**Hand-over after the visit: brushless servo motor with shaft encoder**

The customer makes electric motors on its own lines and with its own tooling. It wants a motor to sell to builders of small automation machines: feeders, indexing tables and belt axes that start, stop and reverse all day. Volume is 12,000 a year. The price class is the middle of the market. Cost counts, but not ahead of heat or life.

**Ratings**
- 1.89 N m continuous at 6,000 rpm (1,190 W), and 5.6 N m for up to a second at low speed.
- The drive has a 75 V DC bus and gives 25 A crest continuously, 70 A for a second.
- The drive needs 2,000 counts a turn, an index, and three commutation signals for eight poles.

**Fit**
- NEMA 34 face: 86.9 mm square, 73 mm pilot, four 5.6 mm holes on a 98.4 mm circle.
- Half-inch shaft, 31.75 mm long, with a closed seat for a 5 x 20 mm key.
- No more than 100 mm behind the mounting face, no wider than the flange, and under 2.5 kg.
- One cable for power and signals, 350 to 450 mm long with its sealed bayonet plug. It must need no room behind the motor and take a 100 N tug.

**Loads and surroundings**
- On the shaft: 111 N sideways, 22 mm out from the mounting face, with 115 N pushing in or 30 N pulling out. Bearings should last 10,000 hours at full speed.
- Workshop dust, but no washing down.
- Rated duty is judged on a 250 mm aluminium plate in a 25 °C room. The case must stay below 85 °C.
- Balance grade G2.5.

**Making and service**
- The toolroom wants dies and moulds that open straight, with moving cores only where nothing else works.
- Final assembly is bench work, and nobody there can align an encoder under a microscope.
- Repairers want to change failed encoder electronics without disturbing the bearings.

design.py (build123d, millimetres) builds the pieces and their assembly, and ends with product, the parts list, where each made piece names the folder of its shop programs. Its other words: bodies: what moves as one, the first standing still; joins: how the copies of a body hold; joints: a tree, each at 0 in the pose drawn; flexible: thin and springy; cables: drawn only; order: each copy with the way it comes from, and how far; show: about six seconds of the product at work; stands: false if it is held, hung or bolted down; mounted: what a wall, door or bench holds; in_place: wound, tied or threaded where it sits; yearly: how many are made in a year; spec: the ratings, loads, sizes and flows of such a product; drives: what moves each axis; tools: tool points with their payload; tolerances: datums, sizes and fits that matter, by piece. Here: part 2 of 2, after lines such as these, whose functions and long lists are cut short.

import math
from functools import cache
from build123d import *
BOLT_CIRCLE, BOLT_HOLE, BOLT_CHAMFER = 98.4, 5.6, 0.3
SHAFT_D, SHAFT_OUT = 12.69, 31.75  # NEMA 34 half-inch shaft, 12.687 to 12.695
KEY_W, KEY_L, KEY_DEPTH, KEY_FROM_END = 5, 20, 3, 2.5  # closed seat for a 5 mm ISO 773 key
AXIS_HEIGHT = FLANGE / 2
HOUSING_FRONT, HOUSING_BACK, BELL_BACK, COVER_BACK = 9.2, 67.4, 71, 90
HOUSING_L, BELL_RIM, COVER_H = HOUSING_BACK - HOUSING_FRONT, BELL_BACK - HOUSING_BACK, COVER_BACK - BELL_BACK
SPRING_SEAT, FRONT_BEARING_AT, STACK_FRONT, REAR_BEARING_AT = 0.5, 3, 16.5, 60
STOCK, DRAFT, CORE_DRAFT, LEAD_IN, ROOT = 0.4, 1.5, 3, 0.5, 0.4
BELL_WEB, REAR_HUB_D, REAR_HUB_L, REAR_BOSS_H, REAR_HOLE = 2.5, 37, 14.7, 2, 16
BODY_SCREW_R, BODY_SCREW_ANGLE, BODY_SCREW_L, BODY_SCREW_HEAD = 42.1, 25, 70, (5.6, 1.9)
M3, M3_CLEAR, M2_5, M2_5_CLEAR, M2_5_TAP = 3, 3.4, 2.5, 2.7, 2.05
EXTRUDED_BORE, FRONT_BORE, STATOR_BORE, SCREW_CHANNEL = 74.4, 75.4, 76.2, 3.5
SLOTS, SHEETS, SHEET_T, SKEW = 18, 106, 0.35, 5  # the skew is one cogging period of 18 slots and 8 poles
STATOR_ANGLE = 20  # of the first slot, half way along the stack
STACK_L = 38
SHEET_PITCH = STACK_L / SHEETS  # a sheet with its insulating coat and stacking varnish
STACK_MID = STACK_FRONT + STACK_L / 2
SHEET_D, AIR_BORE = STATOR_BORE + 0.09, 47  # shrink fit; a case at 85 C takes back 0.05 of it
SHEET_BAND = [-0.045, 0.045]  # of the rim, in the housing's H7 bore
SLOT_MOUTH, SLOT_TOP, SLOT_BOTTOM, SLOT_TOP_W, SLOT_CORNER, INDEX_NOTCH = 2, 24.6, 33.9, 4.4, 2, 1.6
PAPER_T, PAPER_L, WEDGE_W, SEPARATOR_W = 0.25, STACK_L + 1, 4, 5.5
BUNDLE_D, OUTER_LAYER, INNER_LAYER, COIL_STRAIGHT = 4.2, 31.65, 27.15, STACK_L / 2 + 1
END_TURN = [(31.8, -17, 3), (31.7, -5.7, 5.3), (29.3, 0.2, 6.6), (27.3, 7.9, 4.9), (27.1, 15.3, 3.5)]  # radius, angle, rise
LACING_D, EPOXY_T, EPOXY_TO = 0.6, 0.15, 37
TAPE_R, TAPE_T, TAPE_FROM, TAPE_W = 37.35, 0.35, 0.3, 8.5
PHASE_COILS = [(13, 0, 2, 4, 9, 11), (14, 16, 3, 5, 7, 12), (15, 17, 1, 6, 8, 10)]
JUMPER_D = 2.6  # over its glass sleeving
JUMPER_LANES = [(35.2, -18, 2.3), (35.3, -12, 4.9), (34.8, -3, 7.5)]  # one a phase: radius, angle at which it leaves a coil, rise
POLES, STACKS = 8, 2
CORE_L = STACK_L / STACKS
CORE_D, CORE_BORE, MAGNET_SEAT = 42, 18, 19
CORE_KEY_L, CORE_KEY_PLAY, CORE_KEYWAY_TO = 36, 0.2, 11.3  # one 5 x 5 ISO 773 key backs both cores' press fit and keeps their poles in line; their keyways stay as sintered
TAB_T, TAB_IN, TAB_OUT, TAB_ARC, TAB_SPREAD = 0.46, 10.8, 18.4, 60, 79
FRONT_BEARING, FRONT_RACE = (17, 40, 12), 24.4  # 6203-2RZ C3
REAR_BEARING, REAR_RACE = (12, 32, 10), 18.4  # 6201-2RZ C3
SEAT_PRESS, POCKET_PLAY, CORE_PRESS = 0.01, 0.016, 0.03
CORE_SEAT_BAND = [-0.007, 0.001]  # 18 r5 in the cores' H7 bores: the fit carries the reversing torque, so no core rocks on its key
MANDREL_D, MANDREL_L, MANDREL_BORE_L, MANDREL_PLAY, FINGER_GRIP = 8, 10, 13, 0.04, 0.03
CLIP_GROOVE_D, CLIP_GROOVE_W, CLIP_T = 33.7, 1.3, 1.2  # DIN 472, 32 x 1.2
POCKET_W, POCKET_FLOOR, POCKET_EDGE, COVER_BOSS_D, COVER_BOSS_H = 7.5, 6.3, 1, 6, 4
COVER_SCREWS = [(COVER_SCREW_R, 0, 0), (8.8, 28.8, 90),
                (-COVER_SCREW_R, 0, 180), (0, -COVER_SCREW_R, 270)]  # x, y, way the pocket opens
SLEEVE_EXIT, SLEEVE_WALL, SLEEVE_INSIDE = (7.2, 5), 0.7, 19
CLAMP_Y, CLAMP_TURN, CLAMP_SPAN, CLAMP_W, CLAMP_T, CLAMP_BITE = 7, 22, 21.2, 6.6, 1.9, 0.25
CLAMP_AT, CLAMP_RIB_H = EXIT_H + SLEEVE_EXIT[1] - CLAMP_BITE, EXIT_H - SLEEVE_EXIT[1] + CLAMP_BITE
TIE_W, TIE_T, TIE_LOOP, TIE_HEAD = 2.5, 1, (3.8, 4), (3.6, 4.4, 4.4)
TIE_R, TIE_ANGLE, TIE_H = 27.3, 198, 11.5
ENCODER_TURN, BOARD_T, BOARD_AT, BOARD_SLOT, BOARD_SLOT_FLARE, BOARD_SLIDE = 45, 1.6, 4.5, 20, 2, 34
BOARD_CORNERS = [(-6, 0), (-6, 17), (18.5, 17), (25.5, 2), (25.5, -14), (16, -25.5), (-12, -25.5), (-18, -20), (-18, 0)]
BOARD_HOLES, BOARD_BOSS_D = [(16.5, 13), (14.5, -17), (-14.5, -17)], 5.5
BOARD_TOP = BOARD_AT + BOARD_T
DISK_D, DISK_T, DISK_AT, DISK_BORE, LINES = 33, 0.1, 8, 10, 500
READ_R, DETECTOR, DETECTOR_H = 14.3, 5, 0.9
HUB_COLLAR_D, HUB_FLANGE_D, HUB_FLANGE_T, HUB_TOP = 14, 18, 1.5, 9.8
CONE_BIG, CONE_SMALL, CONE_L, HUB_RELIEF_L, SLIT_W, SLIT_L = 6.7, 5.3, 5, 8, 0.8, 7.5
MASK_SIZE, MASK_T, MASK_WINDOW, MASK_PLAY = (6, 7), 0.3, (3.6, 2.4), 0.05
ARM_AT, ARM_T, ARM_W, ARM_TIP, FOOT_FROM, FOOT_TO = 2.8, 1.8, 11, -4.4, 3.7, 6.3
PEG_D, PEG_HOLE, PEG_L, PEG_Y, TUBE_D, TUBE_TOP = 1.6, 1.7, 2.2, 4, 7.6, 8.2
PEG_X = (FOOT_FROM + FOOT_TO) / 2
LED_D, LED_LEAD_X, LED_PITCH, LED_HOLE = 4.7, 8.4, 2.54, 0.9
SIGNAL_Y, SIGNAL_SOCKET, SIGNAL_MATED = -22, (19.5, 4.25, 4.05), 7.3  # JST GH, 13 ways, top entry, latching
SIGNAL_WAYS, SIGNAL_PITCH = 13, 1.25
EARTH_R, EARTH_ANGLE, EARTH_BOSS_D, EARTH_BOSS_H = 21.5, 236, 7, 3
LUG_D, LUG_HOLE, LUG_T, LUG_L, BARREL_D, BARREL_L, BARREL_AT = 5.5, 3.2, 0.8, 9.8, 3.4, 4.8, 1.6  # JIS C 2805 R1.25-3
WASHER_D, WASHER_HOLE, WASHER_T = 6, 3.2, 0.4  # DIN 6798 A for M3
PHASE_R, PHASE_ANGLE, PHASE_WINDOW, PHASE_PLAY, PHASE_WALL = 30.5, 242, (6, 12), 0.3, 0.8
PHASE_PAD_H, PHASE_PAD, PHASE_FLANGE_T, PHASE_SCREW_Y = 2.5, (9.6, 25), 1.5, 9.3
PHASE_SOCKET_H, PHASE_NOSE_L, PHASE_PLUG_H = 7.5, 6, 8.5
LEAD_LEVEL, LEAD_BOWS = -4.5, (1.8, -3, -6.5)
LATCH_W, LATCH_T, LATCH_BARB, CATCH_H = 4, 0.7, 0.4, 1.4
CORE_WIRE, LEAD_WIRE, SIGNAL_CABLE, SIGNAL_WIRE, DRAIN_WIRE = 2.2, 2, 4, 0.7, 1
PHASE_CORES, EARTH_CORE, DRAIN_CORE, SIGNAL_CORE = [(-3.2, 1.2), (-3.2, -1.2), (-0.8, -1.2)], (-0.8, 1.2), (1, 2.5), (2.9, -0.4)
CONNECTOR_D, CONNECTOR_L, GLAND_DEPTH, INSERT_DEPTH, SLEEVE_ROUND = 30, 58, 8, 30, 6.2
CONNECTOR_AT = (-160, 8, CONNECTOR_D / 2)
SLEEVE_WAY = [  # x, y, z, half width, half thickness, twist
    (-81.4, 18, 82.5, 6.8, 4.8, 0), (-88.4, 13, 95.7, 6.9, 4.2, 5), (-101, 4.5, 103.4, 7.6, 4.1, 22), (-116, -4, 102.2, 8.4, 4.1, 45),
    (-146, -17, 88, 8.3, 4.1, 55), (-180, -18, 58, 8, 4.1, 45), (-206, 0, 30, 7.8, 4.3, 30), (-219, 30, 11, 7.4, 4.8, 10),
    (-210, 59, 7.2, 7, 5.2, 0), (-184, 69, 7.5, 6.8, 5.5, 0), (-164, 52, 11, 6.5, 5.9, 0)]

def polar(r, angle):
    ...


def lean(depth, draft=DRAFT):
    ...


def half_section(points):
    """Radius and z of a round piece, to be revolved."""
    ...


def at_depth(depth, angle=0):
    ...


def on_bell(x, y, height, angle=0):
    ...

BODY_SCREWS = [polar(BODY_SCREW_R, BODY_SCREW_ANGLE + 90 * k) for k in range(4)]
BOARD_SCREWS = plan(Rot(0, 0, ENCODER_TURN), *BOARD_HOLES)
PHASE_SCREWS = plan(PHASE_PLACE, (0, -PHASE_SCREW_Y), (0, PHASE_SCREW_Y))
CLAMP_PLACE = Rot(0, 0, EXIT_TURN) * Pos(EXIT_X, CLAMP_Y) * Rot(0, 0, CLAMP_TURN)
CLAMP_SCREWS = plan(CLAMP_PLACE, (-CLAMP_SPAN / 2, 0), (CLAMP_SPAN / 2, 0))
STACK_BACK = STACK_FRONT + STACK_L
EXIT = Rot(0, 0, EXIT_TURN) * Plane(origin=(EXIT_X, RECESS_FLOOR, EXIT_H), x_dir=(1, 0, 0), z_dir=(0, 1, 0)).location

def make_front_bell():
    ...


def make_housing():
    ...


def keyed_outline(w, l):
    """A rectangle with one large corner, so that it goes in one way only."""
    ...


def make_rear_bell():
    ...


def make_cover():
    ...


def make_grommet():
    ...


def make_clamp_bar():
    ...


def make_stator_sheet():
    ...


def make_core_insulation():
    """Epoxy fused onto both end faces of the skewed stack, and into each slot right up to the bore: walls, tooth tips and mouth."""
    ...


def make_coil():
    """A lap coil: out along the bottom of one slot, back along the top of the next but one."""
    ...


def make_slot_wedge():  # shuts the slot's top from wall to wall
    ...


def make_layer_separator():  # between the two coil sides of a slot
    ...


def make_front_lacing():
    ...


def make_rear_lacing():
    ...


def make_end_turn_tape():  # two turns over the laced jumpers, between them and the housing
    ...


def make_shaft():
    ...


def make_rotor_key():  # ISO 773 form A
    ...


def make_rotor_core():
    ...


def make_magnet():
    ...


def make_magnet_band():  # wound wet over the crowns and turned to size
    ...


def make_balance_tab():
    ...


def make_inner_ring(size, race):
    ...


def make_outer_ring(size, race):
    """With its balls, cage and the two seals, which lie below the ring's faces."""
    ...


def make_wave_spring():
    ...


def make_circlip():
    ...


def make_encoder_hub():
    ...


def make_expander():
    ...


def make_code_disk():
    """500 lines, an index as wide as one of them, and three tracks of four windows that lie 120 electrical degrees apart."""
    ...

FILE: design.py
def board_outline():
    """A fork; its slot opens toward -x, and ends in a half circle about the shaft."""
    r, reach = BOARD_SLOT / 2, BOARD_SLIDE
    with BuildSketch() as s:
        Polygon(*BOARD_CORNERS[::-1], align=None)
        with BuildLine():
            ThreePointArc((0, r), (r, 0), (0, -r))
            Polyline((0, -r), (-reach, -r - lean(reach, BOARD_SLOT_FLARE)), (-reach, r + lean(reach, BOARD_SLOT_FLARE)), (0, r))
        make_face(mode=Mode.SUBTRACT)
        fillet(s.vertices().filter_by(lambda v: abs(v.X) > 1), 1.5)
    return s.sketch


PEGS = [(READ_R + PEG_X, side * PEG_Y) for side in (-1, 1)]
LED_PINS = [(READ_R + LED_LEAD_X, side * LED_PITCH / 2) for side in (-1, 1)]


def make_encoder_board():
    with BuildPart() as board:
        extrude(board_outline(), amount=BOARD_T)
        with Locations((0, 0, BOARD_T)):
            for places, d in ((BOARD_HOLES, M2_5_CLEAR), (PEGS, PEG_HOLE), (LED_PINS, LED_HOLE)):
                with Locations(*places):
                    Hole(d / 2)
    return board.part


def make_detector():
    """Its own photodiodes are the slits: the index diode is half a line pitch wide, and the chip gates it with A and B to one count."""
    with BuildPart() as chip:
        Box(DETECTOR, DETECTOR, DETECTOR_H, align=(Align.CENTER, Align.CENTER, Align.MIN))
    return chip.part


def make_emitter_carrier():
    """A foot on the board, an arm over the disk with a seat for the mask, and a tube that aims the emitter at the detector."""
    with BuildPart() as carrier:
        with BuildSketch(Plane.XY.offset(ARM_AT)):
            with Locations((ARM_TIP, 0)):
                RectangleRounded(FOOT_TO - ARM_TIP, ARM_W, 1, align=(Align.MIN, Align.CENTER))
        extrude(amount=ARM_T, taper=DRAFT)
        with BuildSketch(Plane.XY.offset(ARM_AT)):
            with Locations((PEG_X, 0)):
                RectangleRounded(FOOT_TO - FOOT_FROM, ARM_W, 1)
        extrude(amount=ARM_AT, dir=(0, 0, -1), taper=DRAFT)
        with BuildSketch(Plane.XY.offset(ARM_AT + ARM_T)):
            Circle(TUBE_D / 2)
        extrude(amount=TUBE_TOP - ARM_AT - ARM_T, taper=DRAFT)
        with Locations(*[(PEG_X, side * PEG_Y) for side in (-1, 1)]):
            Cylinder(PEG_D / 2, PEG_L, align=(Align.CENTER, Align.CENTER, Align.MAX))
        chamfer(carrier.edges().group_by(Axis.Z)[0], 0.3)
        revolve(half_section([(0, ARM_AT), (LED_D / 2 + 0.02, ARM_AT), (LED_D / 2 + 0.08, TUBE_TOP - 0.3), (LED_D / 2 + 0.3, TUBE_TOP), (0, TUBE_TOP)]), Axis.Z, mode=Mode.SUBTRACT)
        with BuildSketch(Plane.XY.offset(ARM_AT)):
            RectangleRounded(*(size + 2 * MASK_PLAY for size in MASK_SIZE), 0.8)
        extrude(amount=MASK_T, mode=Mode.SUBTRACT)
    return carrier.part


def make_mask():
    """Keeps the light to the detector's die; its window passes the tracks by 0.3 on each side."""
    with BuildPart() as mask:
        with BuildSketch():
            RectangleRounded(*MASK_SIZE, 0.8)
            RectangleRounded(*MASK_WINDOW, 0.3, mode=Mode.SUBTRACT)
        extrude(amount=MASK_T)
    return mask.part


def make_emitter():
    """TO-46 can with a lens; z = 0 is the underside of its flange, and its leads are formed down to the board."""
    r, rise, down = LED_D / 2, 1.8, TUBE_TOP + BOARD_T + 1
    with BuildPart() as led:
        revolve(half_section([(0, 0.4), (r + 0.4, 0.4), (r + 0.4, 0), (r, 0), (r, -4), (2, -4), (1.2, -5, 1.5), (0, -5)]), Axis.Z)
        for y in (-LED_PITCH / 2, LED_PITCH / 2):
            with BuildLine() as lead:
                FilletPolyline((0, y, 0.2), (0, y, rise), (LED_LEAD_X, y, rise), (LED_LEAD_X, y, -down), radius=0.9)
            with BuildSketch(Plane(origin=(0, y, 0.2))):
                Circle(0.25)
            sweep(path=lead.wire())
    return led.part


def make_signal_socket():
    w, l, h = SIGNAL_SOCKET
    with BuildPart() as socket:
        Box(w, l, h, align=(Align.CENTER, Align.CENTER, Align.MIN))
        with Locations((0, 0, h)):
            Box(w - 2.5, l - 1.2, h - 1, align=(Align.CENTER, Align.CENTER, Align.MAX), mode=Mode.SUBTRACT)
        with Locations((0, -l / 2, h)):  # the latch's catch
            Box(2 * LATCH_W, LATCH_BARB, CATCH_H, align=(Align.CENTER, Align.MAX, Align.MAX))
    return socket.part


def latch(root, top, width):
    """An arm beside a socket's wall at x = root, hung from a plug's top; z = 0 is the socket's rim, and the barb lies under its catch."""
    back, under = root + LATCH_BARB + 0.05, -CATCH_H - 0.05
    with BuildPart() as arm:
        with BuildSketch(Plane.XZ):
            Polygon((0, top), (0, top - 1), (back, top - 1), (back, under), (root + 0.05, under), (root + 0.05, under - 0.2), (back, under - 1.1),
                    (back + LATCH_T, under - 1.1), (back + LATCH_T, top), align=None)
        extrude(amount=width / 2, both=True)
    return arm.part


def make_signal_plug():  # z = 0 is the socket's rim
    w, l, h = SIGNAL_SOCKET
    with BuildPart() as plug:
        Box(w - 2.48, l - 1.18, h - 1.1, align=(Align.CENTER, Align.CENTER, Align.MAX))
        chamfer(plug.edges().group_by(Axis.Z)[0], 0.3)
        Box(w - 2, l - 0.6, SIGNAL_MATED - h, align=(Align.CENTER, Align.CENTER, Align.MIN))
        add(latch(l / 2, SIGNAL_MATED - h, 2 * LATCH_W), rotation=(0, 0, -90))
    return plug.part


# ================================================================ terminals and pigtail
def make_phase_socket():  # z = 0 is the rear bell's back
    w, l = PHASE_WINDOW
    with BuildPart() as socket:
        extrude(Pos(0, 0, -BELL_WEB) * keyed_outline(w, l), amount=BELL_WEB + PHASE_SOCKET_H, dir=(0, 0, 1))
        chamfer(socket.edges().group_by(Axis.Z)[0], LEAD_IN)
        with BuildSketch(Plane.XY.offset(PHASE_PAD_H)):
            SlotOverall(PHASE_PAD[1] - 0.6, PHASE_PAD[0] - 0.6, rotation=90)
            with Locations((0, -PHASE_SCREW_Y), (0, PHASE_SCREW_Y)):
                Circle(M2_5_CLEAR / 2, mode=Mode.SUBTRACT)
        extrude(amount=PHASE_FLANGE_T)
        with Locations((w / 2, 0, PHASE_SOCKET_H)):  # the latch's catch
            Box(LATCH_BARB, LATCH_W, CATCH_H, align=(Align.MIN, Align.CENTER, Align.MAX))
        extrude(Pos(0, 0, PHASE_SOCKET_H) * keyed_outline(w - 2 * PHASE_WALL, l - 2 * PHASE_WALL), amount=PHASE_NOSE_L + 0.5, dir=(0, 0, -1), mode=Mode.SUBTRACT)
    return socket.part


def make_phase_plug():  # z = 0 is the socket's rim
    w, l = PHASE_WINDOW
    with BuildPart() as plug:
        extrude(keyed_outline(w - 2 * PHASE_WALL + 0.02, l - 2 * PHASE_WALL + 0.02), amount=PHASE_NOSE_L, dir=(0, 0, -1))
        chamfer(plug.edges().group_by(Axis.Z)[0], 0.4)
        extrude(keyed_outline(w - 0.4, l), amount=PHASE_PLUG_H, dir=(0, 0, 1))
        fillet(plug.edges().group_by(Axis.Z)[-1], 0.6)
        add(latch(w / 2, PHASE_PLUG_H - 1, LATCH_W))
    return plug.part


def make_earth_lug():  # its barrel is crimped shut on the earth core and the drain wire
    with BuildPart() as lug:
        with BuildSketch():
            Circle(LUG_D / 2)
            Rectangle(BARREL_D, LUG_L - BARREL_L + 1, align=(Align.CENTER, Align.MAX))
            Circle(LUG_HOLE / 2, mode=Mode.SUBTRACT)
        extrude(amount=LUG_T)
        with BuildSketch(Plane.XZ.offset(LUG_L - BARREL_L)):
            with Locations((0, BARREL_AT)):
                Circle(BARREL_D / 2)
        extrude(amount=BARREL_L)
    return lug.part


def make_earth_washer():
    with BuildPart() as washer:
        with BuildSketch():
            Circle(WASHER_D / 2)
            Circle(WASHER_HOLE / 2, mode=Mode.SUBTRACT)
            with PolarLocations(WASHER_D / 2, 9):
                Rectangle(1.4, 0.4, mode=Mode.SUBTRACT)
        extrude(amount=WASHER_T)
    return washer.part


def make_cable_tie():  # binds the encoder's cable to the phase cores, which keeps its slack off the disk
    a, b = TIE_LOOP
    with BuildPart() as tie:
        with BuildSketch():
            Ellipse(a + TIE_T, b + TIE_T)
            Ellipse(a, b, mode=Mode.SUBTRACT)
        extrude(amount=TIE_W / 2, both=True)
        with PolarLocations(b + TIE_T / 4, 1, start_angle=-70):
            Box(*TIE_HEAD, align=(Align.MIN, Align.CENTER, Align.CENTER))
    return tie.part


def make_sleeve_potting():
    """Hot melt that fills the sleeve's inner end round the cores, so that the clamp holds them too."""
    with BuildPart() as potting:
        with BuildSketch():
            Ellipse(*(half - SLEEVE_WALL - 0.02 for half in SLEEVE_EXIT))
            for places, d in (([*PHASE_CORES, EARTH_CORE], CORE_WIRE), ([DRAIN_CORE], DRAIN_WIRE), ([SIGNAL_CORE], SIGNAL_CABLE)):
                with Locations(*places):
                    Circle(d / 2, mode=Mode.SUBTRACT)
        extrude(amount=-SLEEVE_INSIDE)
    return potting.part


@cache
def sleeve_sections(count=60):
    """Planes along the pigtail, each with the sleeve's half width and half thickness there."""
    start = Plane(at_depth(BELL_BACK) * EXIT)
    end = Vector(CONNECTOR_AT)
    rows = [(start.origin + start.z_dir * z, *SLEEVE_EXIT, 0) for z in (0, 3)] + [(Vector(r[:3]), *r[3:]) for r in SLEEVE_WAY] + \
           [(end + Vector(0, y, 0), SLEEVE_ROUND, SLEEVE_ROUND, 0) for y in (12, 0, -GLAND_DEPTH)]
    way = Edge.make_spline([r[0] for r in rows], tangents=[start.z_dir, Vector(0, -1, 0)], scale=False)
    marks = [0] + [way.param_at_point(r[0]) for r in rows[1:-1]] + [1]
    sections, wide = [(start.offset(-SLEEVE_INSIDE * k / 3), *SLEEVE_EXIT) for k in (3, 2, 1)], start.x_dir
    for k in range(count + 1):
        s = k / count
        i = max(j for j in range(len(rows) - 1) if marks[j] <= s)
        f = (s - marks[i]) / (marks[i + 1] - marks[i])
        a, b, twist = (p + (q - p) * f for p, q in zip(rows[i][1:], rows[i + 1][1:]))
        heading = way % s
        wide = (wide - heading * wide.dot(heading)).normalized()
        sections.append((Plane(origin=way @ s, x_dir=wide.rotate(Axis((0, 0, 0), heading), twist), z_dir=heading), a, b))
    return sections


def make_sleeve():
    """Lofted in short lengths, outside and bore, and closed by a ring at each end."""
    sections, skin, rims = sleeve_sections(), [], []
    for wall in (0, SLEEVE_WALL):
        rings = [Wire([Edge.make_ellipse(a - wall + 0.01, b - wall, plane)]) for plane, a, b in sections]
        for k in range(0, len(rings) - 1, 3):
            skin += Solid.make_loft(rings[k:k + 4]).faces().filter_by(GeomType.PLANE, reverse=True)
        rims.append((rings[0], rings[-1]))
    with BuildPart() as sleeve:
        add(Solid(Shell([*skin, *(Face(outer, [inner]) for outer, inner in zip(*rims))])), clean=False)
    return sleeve.part


def make_connector():
    """Gland nut, backshell, ribbed bayonet ring and a keyed shell with 4 power, 12 signal and 2 drain pins."""
    r, gland, face = CONNECTOR_D / 2, SLEEVE_ROUND - 0.15, CONNECTOR_L - 10
    with BuildPart() as connector:
        revolve(half_section([(gland, 0), (9, 0, 2), (9, 13), (12, 15), (12, 33), (10.5, 33), (10.5, 37), (r, 37, 1), (r, CONNECTOR_L - 2, 1), (12.5, CONNECTOR_L - 2),
                              (12.5, face - 4), (10.8, face - 4), (10.8, CONNECTOR_L), (9.8, CONNECTOR_L), (9.8, face), (0, face), (0, INSERT_DEPTH), (gland, INSERT_DEPTH)]), Axis.Z)
        with BuildSketch(Plane.XY.offset(4)):
            RegularPolygon(9.5, 6, major_radius=False)
            Circle(8, mode=Mode.SUBTRACT)
        extrude(amount=7)
        with BuildSketch(Plane.XY.offset(37)):
            with PolarLocations(r + 0.6, 18, start_angle=10):
                Circle(1.5)
        extrude(amount=13, mode=Mode.SUBTRACT)
        with BuildSketch(Plane.XY.offset(face)):
            with PolarLocations(3, 4):
                Circle(0.8)
            with PolarLocations(7, 14):
                Circle(0.5)
            with Locations((9.5, 0)):
                Rectangle(1.4, 2)
        extrude(amount=7)
    return connector.part


# ================================================================ screws
def shank(d, length):
    return [(0, -length), (d * 0.38, -length), (d / 2, d * 0.12 - length), (d / 2, 0)]


def make_pan_screw(d, length, head, high):  # ISO 7045, or with a low head
    with BuildPart() as screw:
        with BuildSketch(Plane.XZ):
            with BuildLine():
                Polyline((0, high), *shank(d, length), (head / 2, 0), (head / 2, 0.65 * high))
                TangentArc((0, high), (head / 2, 0.65 * high), tangent=(1, 0))
            make_face()
            fillet(vertices().sort_by_distance((head / 2, high, 0))[0], 0.4 * high)
        revolve(axis=Axis.Z)
        with BuildSketch(Plane.XY.offset(high)):
            Rectangle(d, 0.22 * d)
            Rectangle(0.22 * d, d)
        extrude(amount=-0.6 * high, mode=Mode.SUBTRACT)
    return screw.part


def make_socket_screw(d, length, head, high, key, edge):  # ISO 4762 or ISO 7380
    with BuildPart() as screw:
        revolve(half_section([*shank(d, length), (head / 2, 0), (head / 2, high, edge), (0, high)]), Axis.Z)
        with BuildSketch(Plane.XY.offset(high)):
            RegularPolygon(key / 2, 6, major_radius=False)
        extrude(amount=-0.6 * high, mode=Mode.SUBTRACT)
    return screw.part


# ================================================================ assembly
SHAFT_ANGLE = 200
POLE_ANGLES = [SHAFT_ANGLE + k * 360 / POLES for k in range(POLES)]
SLOT_ANGLES = [STATOR_ANGLE + k * 360 / SLOTS for k in range(SLOTS)]
WEDGE_PLACE, SEPARATOR_PLACE = (Plane(origin=(r, 0, 0), x_dir=(0, r * math.radians(SKEW), STACK_L), z_dir=(1, 0, 0)).location
                                for r in (SLOT_TOP + EPOXY_T, (INNER_LAYER + OUTER_LAYER - PAPER_T) / 2 - 0.03))
CONNECTOR_PLACE = Plane(origin=CONNECTOR_AT, x_dir=(1, 0, 0), z_dir=(0, -1, 0)).location

if __name__ == "__main__":
    sheet, coil, wedge, separator = make_stator_sheet(), make_coil(), make_slot_wedge(), make_layer_separator()
    core, magnet, tab = make_rotor_core(), make_magnet(), make_balance_tab()
    body_screw, small_screw = make_pan_screw(M3, BODY_SCREW_L, *BODY_SCREW_HEAD), make_pan_screw(M2_5, 6, 5, 2.1)
    cover_screw, clamp_screw = make_socket_screw(M3, 8, 5.7, 1.65, 2, 1.4), make_socket_screw(M2_5, 8, 4.7, 1.4, 1.5, 1.2)
    assembly = Compound(children=[
        at_depth(0) * make_front_bell(),  # Front bell-1
        at_depth(HOUSING_FRONT) * make_housing(),  # Housing-1
        at_depth(BELL_BACK) * make_rear_bell(),  # Rear bell-1
        *[on_bell(x, y, 0) * body_screw for x, y in BODY_SCREWS],  # Body screw
        at_depth(BELL_BACK) * make_cover(),  # Cover-1
        *[on_bell(x, y, POCKET_FLOOR) * cover_screw for x, y, _ in COVER_SCREWS],  # Cover screw
        *[at_depth(STACK_FRONT + k * SHEET_PITCH, SLOT_ANGLES[0] + SKEW * ((k + 0.5) / SHEETS - 0.5)) * sheet for k in range(SHEETS)],  # Stator sheet
        at_depth(STACK_MID, SLOT_ANGLES[0]) * make_core_insulation(),  # Core insulation-1
        *[at_depth(STACK_MID, a) * coil for a in SLOT_ANGLES],  # Coil
        *[at_depth(STACK_MID, a) * WEDGE_PLACE * wedge for a in SLOT_ANGLES],  # Slot wedge
        *[at_depth(STACK_MID, a) * SEPARATOR_PLACE * separator for a in SLOT_ANGLES],  # Layer separator
        at_depth(STACK_FRONT, SLOT_ANGLES[0] - SKEW / 2) * make_front_lacing(),  # Front lacing-1
        at_depth(STACK_BACK, SLOT_ANGLES[0] + SKEW / 2) * make_rear_lacing(),  # Rear lacing-1
        at_depth(STACK_BACK + TAPE_FROM) * make_end_turn_tape(),  # End turn tape-1
        at_depth(0, SHAFT_ANGLE) * make_shaft(),  # Shaft-1
        at_depth(STACK_MID, SHAFT_ANGLE) * Pos(CORE_BORE / 2 - KEY_DEPTH, 0) * make_rotor_key(),  # Rotor key-1
        *[at_depth(STACK_FRONT + k * CORE_L, SHAFT_ANGLE) * core for k in range(STACKS)],  # Rotor core
        *[at_depth(STACK_FRONT + k * CORE_L, a) * Pos(MAGNET_SEAT, 0) * magnet for k in range(STACKS) for a in POLE_ANGLES],  # Magnet
        at_depth(STACK_FRONT, SHAFT_ANGLE) * make_magnet_band(),  # Magnet band-1
        *[at_depth(depth, SHAFT_ANGLE + side * TAB_SPREAD) * tab for depth in (STACK_FRONT - TAB_T, STACK_BACK) for side in (-1, 1)],  # Balance tab
        at_depth((SPRING_SEAT + FRONT_BEARING_AT) / 2) * make_wave_spring(),  # Wave spring-1
        at_depth(FRONT_BEARING_AT) * make_inner_ring(FRONT_BEARING, FRONT_RACE),  # Front bearing inner ring-1
        at_depth(FRONT_BEARING_AT) * make_outer_ring(FRONT_BEARING, FRONT_RACE),  # Front bearing outer ring-1
        at_depth(REAR_BEARING_AT) * make_inner_ring(REAR_BEARING, REAR_RACE),  # Rear bearing inner ring-1
        at_depth(REAR_BEARING_AT) * make_outer_ring(REAR_BEARING, REAR_RACE),  # Rear bearing outer ring-1
        at_depth(REAR_BEARING_AT - CLIP_GROOVE_W) * make_circlip(),  # Circlip-1
        at_depth(BELL_BACK) * make_encoder_hub(),  # Encoder hub-1
        at_depth(BELL_BACK - MANDREL_L) * make_expander(),  # Expander-1
        on_bell(0, 0, HUB_TOP) * make_socket_screw(M3, 20, 5.5, 3, 2.5, 0.3),  # Expander screw-1
        on_bell(0, 0, DISK_AT) * make_code_disk(),  # Code disk-1
        on_bell(0, 0, BOARD_AT, ENCODER_TURN) * make_encoder_board(),  # Encoder board-1
        *[on_bell(x, y, BOARD_TOP) * small_screw for x, y in BOARD_SCREWS],  # Board screw
        on_bell(READ_R, 0, BOARD_TOP, ENCODER_TURN) * make_detector(),  # Detector-1
        on_bell(READ_R, 0, BOARD_TOP, ENCODER_TURN) * make_emitter_carrier(),  # Emitter carrier-1
        on_bell(READ_R, 0, BOARD_TOP + ARM_AT, ENCODER_TURN) * make_mask(),  # Mask-1
        on_bell(READ_R, 0, BOARD_TOP + TUBE_TOP, ENCODER_TURN) * make_emitter(),  # Emitter-1
        on_bell(0, SIGNAL_Y, BOARD_TOP, ENCODER_TURN) * make_signal_socket(),  # Signal socket-1
        on_bell(0, SIGNAL_Y, BOARD_TOP + SIGNAL_SOCKET[2], ENCODER_TURN) * make_signal_plug(),  # Signal plug-1
        on_bell(PHASE_R, 0, 0, PHASE_ANGLE) * make_phase_socket(),  # Phase socket-1
        *[on_bell(x, y, PHASE_PAD_H + PHASE_FLANGE_T) * small_screw for x, y in PHASE_SCREWS],  # Socket screw
        on_bell(PHASE_R, 0, PHASE_SOCKET_H, PHASE_ANGLE) * make_phase_plug(),  # Phase plug-1
        on_bell(EARTH_R, 0, EARTH_BOSS_H, EARTH_ANGLE) * make_earth_lug(),  # Earth lug-1
        on_bell(EARTH_R, 0, EARTH_BOSS_H + LUG_T, EARTH_ANGLE) * make_earth_washer(),  # Earth washer-1
        on_bell(EARTH_R, 0, EARTH_BOSS_H + LUG_T + WASHER_T, EARTH_ANGLE) * make_pan_screw(M3, 6, 5.6, 2.4),  # Earth screw-1
        at_depth(BELL_BACK) * EXIT * make_grommet(),  # Grommet-1
        make_sleeve(),  # Pigtail sleeve-1
        at_depth(BELL_BACK) * EXIT * make_sleeve_potting(),  # Sleeve potting-1

        on_bell(0, 0, CLAMP_AT) * CLAMP_PLACE * make_clamp_bar(),  # Clamp bar-1
        *[on_bell(x, y, CLAMP_AT + CLAMP_T) * clamp_screw for x, y in CLAMP_SCREWS],  # Clamp screw
        on_bell(TIE_R, 0, TIE_H, TIE_ANGLE) * Rot(90, 0, 0) * make_cable_tie(),  # Cable tie-1
        CONNECTOR_PLACE * make_connector(),  # Connector-1
    ])


def copies(name, count):
    return [f"{name}-{k + 1}" for k in range(count)]


def world(place, *points):
    return [tuple(round(v, 2) for v in (place * Pos(*p)).position) for p in points]


def in_sleeve(x, y):
    """A core's way through the pigtail, from the connector's insert to the inside of the grommet."""
    planes = [plane for plane, _, _ in sleeve_sections()]
    return [world(plane.location, (x, y, 0))[0] for plane in (planes[-1].offset(INSERT_DEPTH - GLAND_DEPTH), *planes[::-1])]


def round_disk(*rows):
    """Points as radius, angle and height above the rear bell's back."""
    return world(at_depth(BELL_BACK), *[(*polar(r, a), h) for r, a, h in rows])


def cable(d, colour, points):
    """At each point it runs along the circle through that point and its neighbours."""
    steps = [Vector(b) - Vector(a) for a, b in zip(points, points[1:])]
    ways = [sum((s / s.length**2 for s in steps[max(k - 1, 0):k + 1]), Vector()) for k in range(len(points))]
    return {"d": d, "finish": colour + " plastic", "through": [["frame", p, [round(v, 3) for v in w.normalized()]] for p, w in zip(points, ways)]}


def phase_core(place, level, colour):
    """Through the cable tie to the side of the phase plug, where the three lie one above another."""
    high = TIE_H + level * (CORE_WIRE + 0.1)
    r = TIE_R + 2.3 - 0.8 * abs(level)
    end = world(on_bell(PHASE_R, 0, 0, PHASE_ANGLE), (0, -PHASE_WINDOW[1] / 2, high))
    return cable(CORE_WIRE, colour, in_sleeve(*place) + round_disk((r, TIE_ANGLE, high), (PHASE_R + 0.5, TIE_ANGLE + 18, high)) + end)


def to_earth_lug(place, d, aside, colour):
    barrel = EARTH_BOSS_H + BARREL_AT
    end = world(on_bell(EARTH_R, 0, 0, EARTH_ANGLE), (aside, -LUG_L, barrel))
    return cable(d, colour, in_sleeve(*place) + round_disk((26.6 + aside, TIE_ANGLE - 10, barrel + 0.2)) + end)


def signal_wire(k):
    """From the end of the cable's jacket, in a slack arch, down into way k of the signal plug."""
    x, top, fan = (k - SIGNAL_WAYS // 2) * SIGNAL_PITCH, BOARD_TOP + SIGNAL_MATED, (k % 5 - 2) * SIGNAL_WIRE
    arch = [(x - 6, SIGNAL_Y + fan, top + 2.6 - 0.7 * (2 - k // 5)), (x - 2.2, SIGNAL_Y + fan / 2, top + 2.6 - 0.3 * (2 - k // 5)), (x, SIGNAL_Y, top)]
    start = round_disk((SIGNAL_LOOP[-1][0] - fan, SIGNAL_LOOP[-1][1], SIGNAL_LOOP[-1][2] + (k // 5 - 1) * SIGNAL_WIRE))
    return cable(SIGNAL_WIRE, "grey", start + world(at_depth(BELL_BACK, ENCODER_TURN), *arch))


def jumper(first, second, lane):
    """The coil's own wire, sleeved and run on from one coil to the next, laced to the outside of the rear end turns."""
    r, angle, rise = JUMPER_LANES[lane]
    start, sweep = SLOT_ANGLES[first] + angle, (second - first) % SLOTS * 360 / SLOTS
    way = [(r - JUMPER_D / 2, 0), *[(r, a) for a in range(10, round(sweep), 10)], (r - JUMPER_D / 2, sweep)]
    return cable(JUMPER_D, "cream", world(at_depth(STACK_BACK + rise), *[(*polar(radius, start + a), 0) for radius, a in way]))


def winding_lead(pole, coil, colour):
    """A flexible lead from a pole of the phase socket to the nose of its phase's first coil, where it is spliced and laced.
    Its bow gives the 5 mm by which its contact is drawn out of the window to be clicked into the socket."""
    angle, start, r = round(SLOT_ANGLES[coil] + SKEW / 2), PHASE_ANGLE - 7 * pole, END_TURN[2][0]
    nose = STACK_MID + COIL_STRAIGHT + END_TURN[2][2] + BUNDLE_D / 2 - BELL_BACK
    bow = [(PHASE_R + (r - PHASE_R) * k / 5 + LEAD_BOWS[pole + 1] * math.sin(k * math.pi / 5), start + (angle - start) * k / 5, LEAD_LEVEL) for k in range(1, 5)]
    return cable(LEAD_WIRE, colour, round_disk((PHASE_R, start, -BELL_WEB), *bow, (r, angle, nose + 0.4)))


SIGNAL_LOOP = [(TIE_R - 1.4, TIE_ANGLE, TIE_H), (24.9, 220, 13.1), (24.2, 242, 14), (24.8, 262, 14.4)]  # the service loop
COLOURS, SEPARATORS = ("red", "white", "black"), copies("Layer separator", SLOTS)
SHEET_COPIES, COILS, WEDGES = copies("Stator sheet", SHEETS), copies("Coil", SLOTS), copies("Slot wedge", SLOTS)
MAGNETS, STAR_COILS = copies("Magnet", POLES * STACKS), sorted(coils[-1] for coils in PHASE_COILS)
REARWARD, FORWARD = [-1, 0, 0], [1, 0, 0]
RATED_TORQUE, PEAK_TORQUE, SIDE_LOAD, THRUST = 1.89, 5.6, 111, 115  # N m and N
LOAD_AT = 25.4 - FRONT_BEARING_AT  # an inch from the front bearing


def put(*names, way=REARWARD, travel=30):
    return {"put": list(names), "from": way, "travel": travel}


def way_of(place, way):
    return [round(v, 4) for v in (place * Pos(*way)).position - place.position]


product = {
    "name": "NEMA 34 brushless servo motor",
    "yearly": 12000,
    "pieces": {
        "Front bell": {"folder": "front_bell", "material": "aluminium A380", "finish": "cast aluminium"},
        "Housing": {"folder": "housing", "material": "aluminium 6063-T6", "finish": "#24242f anodised"},
        "Rear bell": {"folder": "rear_bell", "material": "aluminium A380", "finish": "#2c2b30 paint"},
        "Cover": {"folder": "cover", "material": "PBT-GF30 V0", "finish": "#2c2b2f plastic"},
        "Grommet": {"folder": "grommet", "material": "rubber NBR", "finish": "black rubber"},
        "Stator sheet": {"folder": "stator_sheet", "material": "electrical steel M270-35A", "finish": "steel"},
        "Slot wedge": {"folder": "slot_wedge", "material": "PPSU", "finish": "#e8dfc0 plastic", "flexible": True},
        "Layer separator": {"folder": "layer_separator", "material": "PPSU", "finish": "#e8dfc0 plastic", "flexible": True},
        "Clamp bar": {"folder": "clamp_bar", "material": "steel DC01", "finish": "zinc steel"},
        "Shaft": {"folder": "shaft", "material": "stainless steel 420", "finish": "stainless steel"},
        "Rotor core": {"folder": "rotor_core", "material": "sintered steel", "finish": "steel"},
        "Balance tab": {"folder": "balance_tab", "material": "brass C260", "finish": "brass"},
        "Encoder hub": {"folder": "encoder_hub", "material": "aluminium 6061-T6", "finish": "aluminium"},
        "Expander": {"folder": "expander", "material": "free-cutting steel 11SMnPb30", "finish": "blackened steel",
                     "threads": [{"male": False, "d": M3, "pitch": 0.5, "from": [0, 0, CONE_L], "to": [0, 0, 0]}]},
        "Encoder board": {"folder": "encoder_board", "material": "FR4", "finish": "green plastic"},
        "Emitter carrier": {"folder": "emitter_carrier", "material": "PBT-GF30", "finish": "black plastic"},
        "Mask": {"folder": "mask", "material": "stainless steel 304", "finish": "stainless steel"},
        "Core insulation": {"bought": "epoxy resin powder class H, fused 0.15 thick", "material": "resin", "finish": "#3f7fb5 plastic", "grams": 5},
        "Coil": {"bought": "enamelled copper wire 0.75 mm class H, 4 strands x 6 turns, end turns taped, varnished", "material": "copper", "finish": "copper", "grams": 13},
        "Front lacing": {"bought": "polyester lacing cord 0.6 mm, for the front end turns", "material": "fabric", "finish": "white plastic", "grams": 0.3},
        "Rear lacing": {"bought": "polyester lacing cord 0.6 mm, for the rear end turns", "material": "fabric", "finish": "white plastic", "grams": 0.3},
        "End turn tape": {"bought": "glass cloth tape class H, 0.18 x 8.5", "material": "fabric", "finish": "#e8dfc0 plastic", "grams": 0.8},
        "Sleeve potting": {"bought": "polyamide hot-melt potting compound", "material": "resin", "finish": "black plastic", "grams": 1.1},
        "Magnet": {"bought": "NdFeB N42SH loaf magnet 19 x 14 x 3.75, nickel plated, supplied unmagnetised", "material": "steel", "finish": "nickel", "grams": 6.4},
        "Magnet band": {"bought": "glass banding tape in epoxy, 0.2 x 19", "material": "FR4", "finish": "#c8b878 plastic", "grams": 5},
        "Rotor key": {"bought": f"parallel key ISO 773 A 5 x 5 x {CORE_KEY_L}", "material": "steel", "finish": "steel", "grams": 6.8},
        # Both bearings are 2RZ C3: non-contact seals, and radial clearance to spare for the pressed, warm inner rings
        "Front bearing inner ring": {"bought": "BEARING 6203"},
        "Front bearing outer ring": {"bought": "BEARING 6203"},
        "Rear bearing inner ring": {"bought": "BEARING 6201"},
        "Rear bearing outer ring": {"bought": "BEARING 6201"},
        "Wave spring": {"bought": "wave spring for a 40 mm bore, free height 5.2, 60 N at 2.5", "material": "spring steel", "finish": "steel", "flexible": True, "grams": 1.1},
        "Circlip": {"bought": "circlip DIN 472 32 x 1.2", "material": "spring steel", "finish": "blackened steel", "flexible": True, "grams": 2.3},
        "Code disk": {"bought": "etched code disk 33 mm, 500 lines, index, 8-pole commutation", "material": "stainless steel 304", "finish": "stainless steel", "grams": 0.6},
        "Detector": {"bought": "six-channel phased-array encoder chip, iC-Haus iC-PT 33 type, optoQFN32 5 x 5, 5 V, with amplifiers, comparators, gated index and LED regulator",
                     "material": "PC", "finish": "black plastic", "grams": 0.1},
        "Emitter": {"bought": "infrared LED 850 nm 20 mA, TO-46 with lens", "material": "steel", "finish": "gold", "grams": 0.4},
        "Signal socket": {"bought": "JST GH header BM13B-GHS-TBT, 13 ways", "material": "PA6", "finish": "#eee8d5 plastic", "grams": 0.4},
        "Signal plug": {"bought": "JST GH latching plug GHR-13V-S, 13 ways", "material": "PA6", "finish": "white plastic", "grams": 0.3},
        "Phase socket": {"bought": "keyed flange socket, 3 snap-in 2 mm bullet contacts for 16 AWG, 250 V, 30 A", "material": "PA6-GF30", "finish": "yellow plastic", "grams": 2.5},
        "Phase plug": {"bought": "keyed latching right-angle plug, 3 bullet contacts 2 mm for 16 AWG, 250 V, 30 A", "material": "PA6-GF30", "finish": "yellow plastic", "grams": 2.5},
        "Earth lug": {"bought": "ring terminal M3, R1.25-3, 0.25 to 1.65 mm2", "material": "copper", "finish": "tin", "grams": 0.6},
        "Earth washer": {"bought": "serrated lock washer DIN 6798 A 3.2", "material": "spring steel", "finish": "zinc steel", "grams": 0.06},
        "Cable tie": {"bought": "heat-stabilised cable tie 2.5 x 100, 80 N, cut flush", "material": "PA6", "finish": "black plastic", "flexible": True, "grams": 0.2},
        "Pigtail sleeve": {"bought": "shielded soft cable sleeve, 11 mm bore", "material": "TPE", "finish": "#20202a plastic", "grams": 20},
        "Connector": {"bought": "sealed bayonet cable connector, 4 pins 25 A and 14 signal pins, with gland", "material": "PA6-GF30", "finish": "black plastic", "grams": 55},
        "Body screw": {"bought": f"motor tie screw, low pan head, M3 x {BODY_SCREW_L}, class 8.8", "material": "steel", "finish": "zinc steel", "grams": 4.2,
                       "threads": [{"male": True, "d": M3, "pitch": 0.5, "from": [0, 0, 20 - BODY_SCREW_L], "to": [0, 0, -BODY_SCREW_L]}]},
        "Cover screw": {"bought": "ISO7380 M3x8", "finish": "blackened steel"},
        "Board screw": {"bought": "ISO7045 M2.5x6"},
        "Socket screw": {"bought": "ISO7045 M2.5x6"},
        "Clamp screw": {"bought": "ISO7380 M2.5x8"},
        "Earth screw": {"bought": "ISO7045 M3x6"},
        "Expander screw": {"bought": "ISO4762 M3x20"},
    },
    "bodies": {
        "frame": ["Front bell-1"],
        "rotor": ["Shaft-1", "Rotor key-1", *copies("Rotor core", STACKS), *MAGNETS, "Magnet band-1", *copies("Balance tab", 4), "Front bearing inner ring-1",
                  "Rear bearing inner ring-1", "Encoder hub-1", "Expander-1", "Expander screw-1", "Code disk-1"],
    },
    "joins": [
        *[[a, b, "glue"] for a, b in zip(SHEET_COPIES, SHEET_COPIES[1:])],  # with stacking varnish, baked under pressure
        *[[s, "Housing-1", "press"] for s in SHEET_COPIES],  # shrunk in over retaining compound, which holds when the fit is hot
        ["Core insulation-1", SHEET_COPIES[0], "glue"],  # it bonds to every sheet
        *[[c, "Core insulation-1", "tie"] for c in COILS],  # each lies round two teeth and is varnished in
        *[[paper, COILS[k - 1], "glue"] for papers in (WEDGES, SEPARATORS) for k, paper in enumerate(papers)],  # by the impregnating varnish
        ["Front lacing-1", "Coil-1", "tie"], ["Rear lacing-1", "Coil-1", "tie"],  # round every coil
        ["End turn tape-1", "Rear lacing-1", "tie"],
        *[[c, "Shaft-1", "press"] for c in (*copies("Rotor core", STACKS), "Front bearing inner ring-1", "Rear bearing inner ring-1")],
        *[[m, f"Rotor core-{k // POLES + 1}", "glue"] for k, m in enumerate(MAGNETS)],
        *[["Magnet band-1", m, "glue"] for m in MAGNETS],
        *[[tab, f"Rotor core-{k // 2 + 1}", "glue"] for k, tab in enumerate(copies("Balance tab", 4))],
        ["Encoder hub-1", "Shaft-1", "press"],  # clamped from inside by the cone, with 2 N m
        ["Code disk-1", "Encoder hub-1", "glue"],
        ["Detector-1", "Encoder board-1", "solder"], ["Signal socket-1", "Encoder board-1", "solder"], ["Emitter-1", "Encoder board-1", "solder"],
        ["Emitter-1", "Emitter carrier-1", "glue"], ["Mask-1", "Emitter carrier-1", "glue"], ["Emitter carrier-1", "Encoder board-1", "glue"],
        ["Signal plug-1", "Signal socket-1", "snap"], ["Phase plug-1", "Phase socket-1", "snap"],
        ["Pigtail sleeve-1", "Grommet-1", "press"], ["Sleeve potting-1", "Pigtail sleeve-1", "glue"],
        ["Pigtail sleeve-1", "Connector-1", "crimp"],  # squeezed by the gland nut
        # Removable threadlocker. The cover's screws get only 0.15 N m, so that the plastic under them doesn't creep.
        ["Expander screw-1", "Expander-1", "glue"], *[[s, "Front bell-1", "glue"] for s in copies("Body screw", 4)],
        *[[s, "Rear bell-1", "glue"] for s in copies("Cover screw", 4) + copies("Board screw", 3) + copies("Socket screw", 2) + copies("Clamp screw", 2)],
    ],
    "joints": [{"name": "shaft", "type": "hinge", "on": "frame", "moves": "rotor", "at": [0, 0, AXIS_HEIGHT], "axis": [1, 0, 0]}],
    "drives": [{"joint": "shaft", "by": [SHEET_COPIES[SHEETS // 4], "Magnet-1"], "rated": RATED_TORQUE, "peak": PEAK_TORQUE, "speed": 36000, "brake": False}],
    "tools": [{"on": "Shaft-1", "at": [LOAD_AT, 0, AXIS_HEIGHT], "payload_kg": round(SIDE_LOAD / 9.81, 1)}],
    # Supply, all from the external drive through the bayonet connector; the drive limits the current and holds the stop circuit.
    #   Phases U, V, W: 75 V bus, 20.3 A crest (14.4 A rms), 61 A for a second; three 16 AWG cores to the phase plug, three leads on to the coils,
    #   five jumpers through each phase's six coils, and two links that close the star.
    #   Earth: one 16 AWG core to the lug on the rear bell. The sleeve's screen has a 24 AWG drain wire from a pin of its own to the same lug: 1.5 mm2 in one crimp.
    #   Encoder: 5 V, 180 mA; one shielded cable of 12 x 28 AWG to the signal plug: 5 V, return, A, B and index pairs, three commutation lines, thermal switch.
    #   Its shield has a pin of its own too, and ends in way 13, which the board leads to the rear bell through a plated screw hole.
    #   The thermal switch guards the encoder and, in slow overloads, the winding; against a stall the drive's RMS limit cuts 61 A back after a second, at 9 K of rise.
    #   The emitter takes about 12 mA from the board. There is no brake and no fan.
    "cables": [
        *[phase_core(place, level, colour) for level, (place, colour) in enumerate(zip(PHASE_CORES, COLOURS), -1)],
        to_earth_lug(EARTH_CORE, CORE_WIRE, 0.5, "green"), to_earth_lug(DRAIN_CORE, DRAIN_WIRE, -1.3, "grey"),
        cable(SIGNAL_CABLE, "grey", in_sleeve(*SIGNAL_CORE) + round_disk(*SIGNAL_LOOP)),
        *[signal_wire(k) for k in range(SIGNAL_WAYS)],
        *[winding_lead(pole, coils[0], colour) for pole, (coils, colour) in enumerate(zip(PHASE_COILS, COLOURS), -1)],
        *[jumper(a, b, lane) for lane, coils in enumerate(PHASE_COILS) for a, b in zip(coils, coils[1:])],
        *[jumper(a, b, 2) for a, b in zip(STAR_COILS, STAR_COILS[1:])],
    ],
    "order": [
        {"group": "stator", "steps": [
            {"put": SHEET_COPIES[:1]},
            *[put(s, travel=5) for s in SHEET_COPIES[1:]],
            {"put": ["Core insulation-1"], "in_place": "poured"},  # sprayed on as powder and fused
            # Each separator goes in once its slot has the lower coil side. The coils are wound on formers and fed in through the slots' mouths
            *[put(s, way=way_of(at_depth(STACK_MID, a) * SEPARATOR_PLACE, (1, 0, 0)), travel=45) for s, a in zip(SEPARATORS, SLOT_ANGLES)],
            *[{"put": [c], "in_place": "wound"} for c in COILS],
            *[put(w, way=way_of(at_depth(STACK_MID, a) * WEDGE_PLACE, (1, 0, 0)), travel=55) for w, a in zip(WEDGES, SLOT_ANGLES)],
            {"put": ["Front lacing-1", "Rear lacing-1"], "in_place": "tied"},
            {"put": ["End turn tape-1"], "in_place": "wound"}]},  # then dipped in class H varnish, baked, and tested at 1200 V
        {"group": "wound housing", "steps": [{"put": ["Housing-1"]}, put("@stator", travel=70)]},
        {"group": "rear end", "steps": [
            {"put": ["Rear bell-1"]},
            put("Rear bearing inner ring-1", "Rear bearing outer ring-1", way=FORWARD, travel=20),
            put("Circlip-1", way=FORWARD, travel=10)]},
        {"group": "code wheel", "steps": [
            {"put": ["Encoder hub-1"]}, put("Code disk-1", travel=10), put("Expander-1", way=FORWARD, travel=10), put("Expander screw-1")]},
        {"group": "rotor", "steps": [
            {"put": ["Shaft-1"]},
            put("Rotor key-1", way=way_of(at_depth(0, SHAFT_ANGLE), (1, 0, 0)), travel=10),
            *[put(c, travel=60) for c in copies("Rotor core", STACKS)],
            *[put(m, way=way_of(at_depth(0, a), (1, 0, 0)), travel=10) for m, a in zip(MAGNETS, POLE_ANGLES * STACKS)],  # flush with the cores' ends
            {"put": ["Magnet band-1"], "in_place": "wound"},
            # The rotor is spun, and its tabs are glued at the measured angles. Then an eight-pole fixture magnetises it, north and south in turn from the keyway.
            put("Balance tab-1", "Balance tab-2", way=FORWARD, travel=55), put("Balance tab-3", "Balance tab-4"),
            put("Front bearing inner ring-1", "Front bearing outer ring-1", way=FORWARD, travel=55),
            # The shaft stands on its output end on the anvil, and a tube through the bell's hole pushes the inner ring, so that no ball takes the force.
            put("@rear end", travel=25),
            put("@code wheel", travel=25)]},
        {"group": "read head", "steps": [{"put": ["Emitter carrier-1"]}, put("Mask-1", way=FORWARD, travel=10), put("Emitter-1", travel=20)]},
        {"group": "board", "steps": [  # soldered, washed and tested on the bench
            {"put": ["Encoder board-1"]}, put("Detector-1", "Signal socket-1", travel=10), put("@read head", travel=20)]},
        {"group": "pigtail", "steps": [
            {"put": ["Pigtail sleeve-1"]}, put("Grommet-1", way=way_of(at_depth(BELL_BACK) * EXIT, (0, 0, -1)), travel=25),
            {"put": ["Sleeve potting-1"], "in_place": "poured"}, put("Connector-1", way=[0, -1, 0], travel=15)]},
        {"group": "earth screw", "steps": [{"put": ["Earth screw-1"]}, put("Earth washer-1", way=FORWARD, travel=10)]},
        {"put": ["Front bell-1"]},
        put("Wave spring-1"),
        put("@wound housing", travel=20),
        put("@rotor", travel=110),  # held by the rear bell and guided by the output end; the three leads are fed through the bell's window before its spigot enters
        put(*copies("Body screw", 4), travel=80),
        put("Phase socket-1", travel=15),
        put(*copies("Socket screw", 2), travel=15),
        {"put": ["@board"], "path": [way_of(at_depth(BELL_BACK, ENCODER_TURN), (BOARD_SLIDE, 0, 0)), [-COVER_H, 0, 0]]},
        put(*copies("Board screw", 3), travel=15),
        # Lug and plugs are crimped to the pigtail's cores beforehand, and come with it
        put("@pigtail", travel=30),
        put("Clamp bar-1", travel=15),
        put(*copies("Clamp screw", 2), travel=15),
        put("Earth lug-1", travel=20), put("@earth screw", travel=20),
        put("Phase plug-1", travel=20),
        put("Signal plug-1", travel=15),  # the disk is now turned into phase with the back-EMF, and its hub locked
        {"put": ["Cable tie-1"], "in_place": "tied"},
        put("Cover-1", travel=25),
        put(*copies("Cover screw", 4), travel=25),
    ],
    "show": [
        {"move": {"shaft": 720}, "seconds": 2}, {"move": {"shaft": 810}, "seconds": 0.8}, {"move": {"shaft": 900}, "seconds": 0.8},
        {"move": {"shaft": 0}, "seconds": 2.4}],
    "stands": False,
    "mounted": ["Front bell-1"],
    "tolerances": {  # the two fits that carry the torque
        "Shaft": {"features": [{"at": [0, (CORE_BORE + CORE_PRESS) / 2, STACK_MID], "size": CORE_SEAT_BAND}]},
        "Rotor core": {"features": [{"at": [0, CORE_BORE / 2, CORE_L / 2], "size": "H7"}]},
        "Stator sheet": {"features": [{"at": [0, SHEET_D / 2, SHEET_T / 2], "size": SHEET_BAND}]},
        "Housing": {"features": [{"at": [0, STATOR_BORE / 2, STACK_MID - HOUSING_FRONT], "size": "H7"}]},
    },
    "spec": {
        "grams": 2100,
        "volts": 75, "watts": 1190,  # rated torque at top speed
        "mates": [["Front bell-1", "NEMA 34"], ["Front bell-1", f"holes {BOLT_CIRCLE / math.sqrt(2):.1f}"], ["Front bell-1", f"PCD {BOLT_CIRCLE}"]],
        "loads": [{"on": "Shaft-1", "newtons": SIDE_LOAD, "way": [0, 0, -1], "at": [LOAD_AT, 0, AXIS_HEIGHT + SHAFT_D / 2]},
                  {"on": "Shaft-1", "newtons": THRUST, "way": REARWARD},
                  {"joint": "shaft", "newton_metres": PEAK_TORQUE}],
    },
}
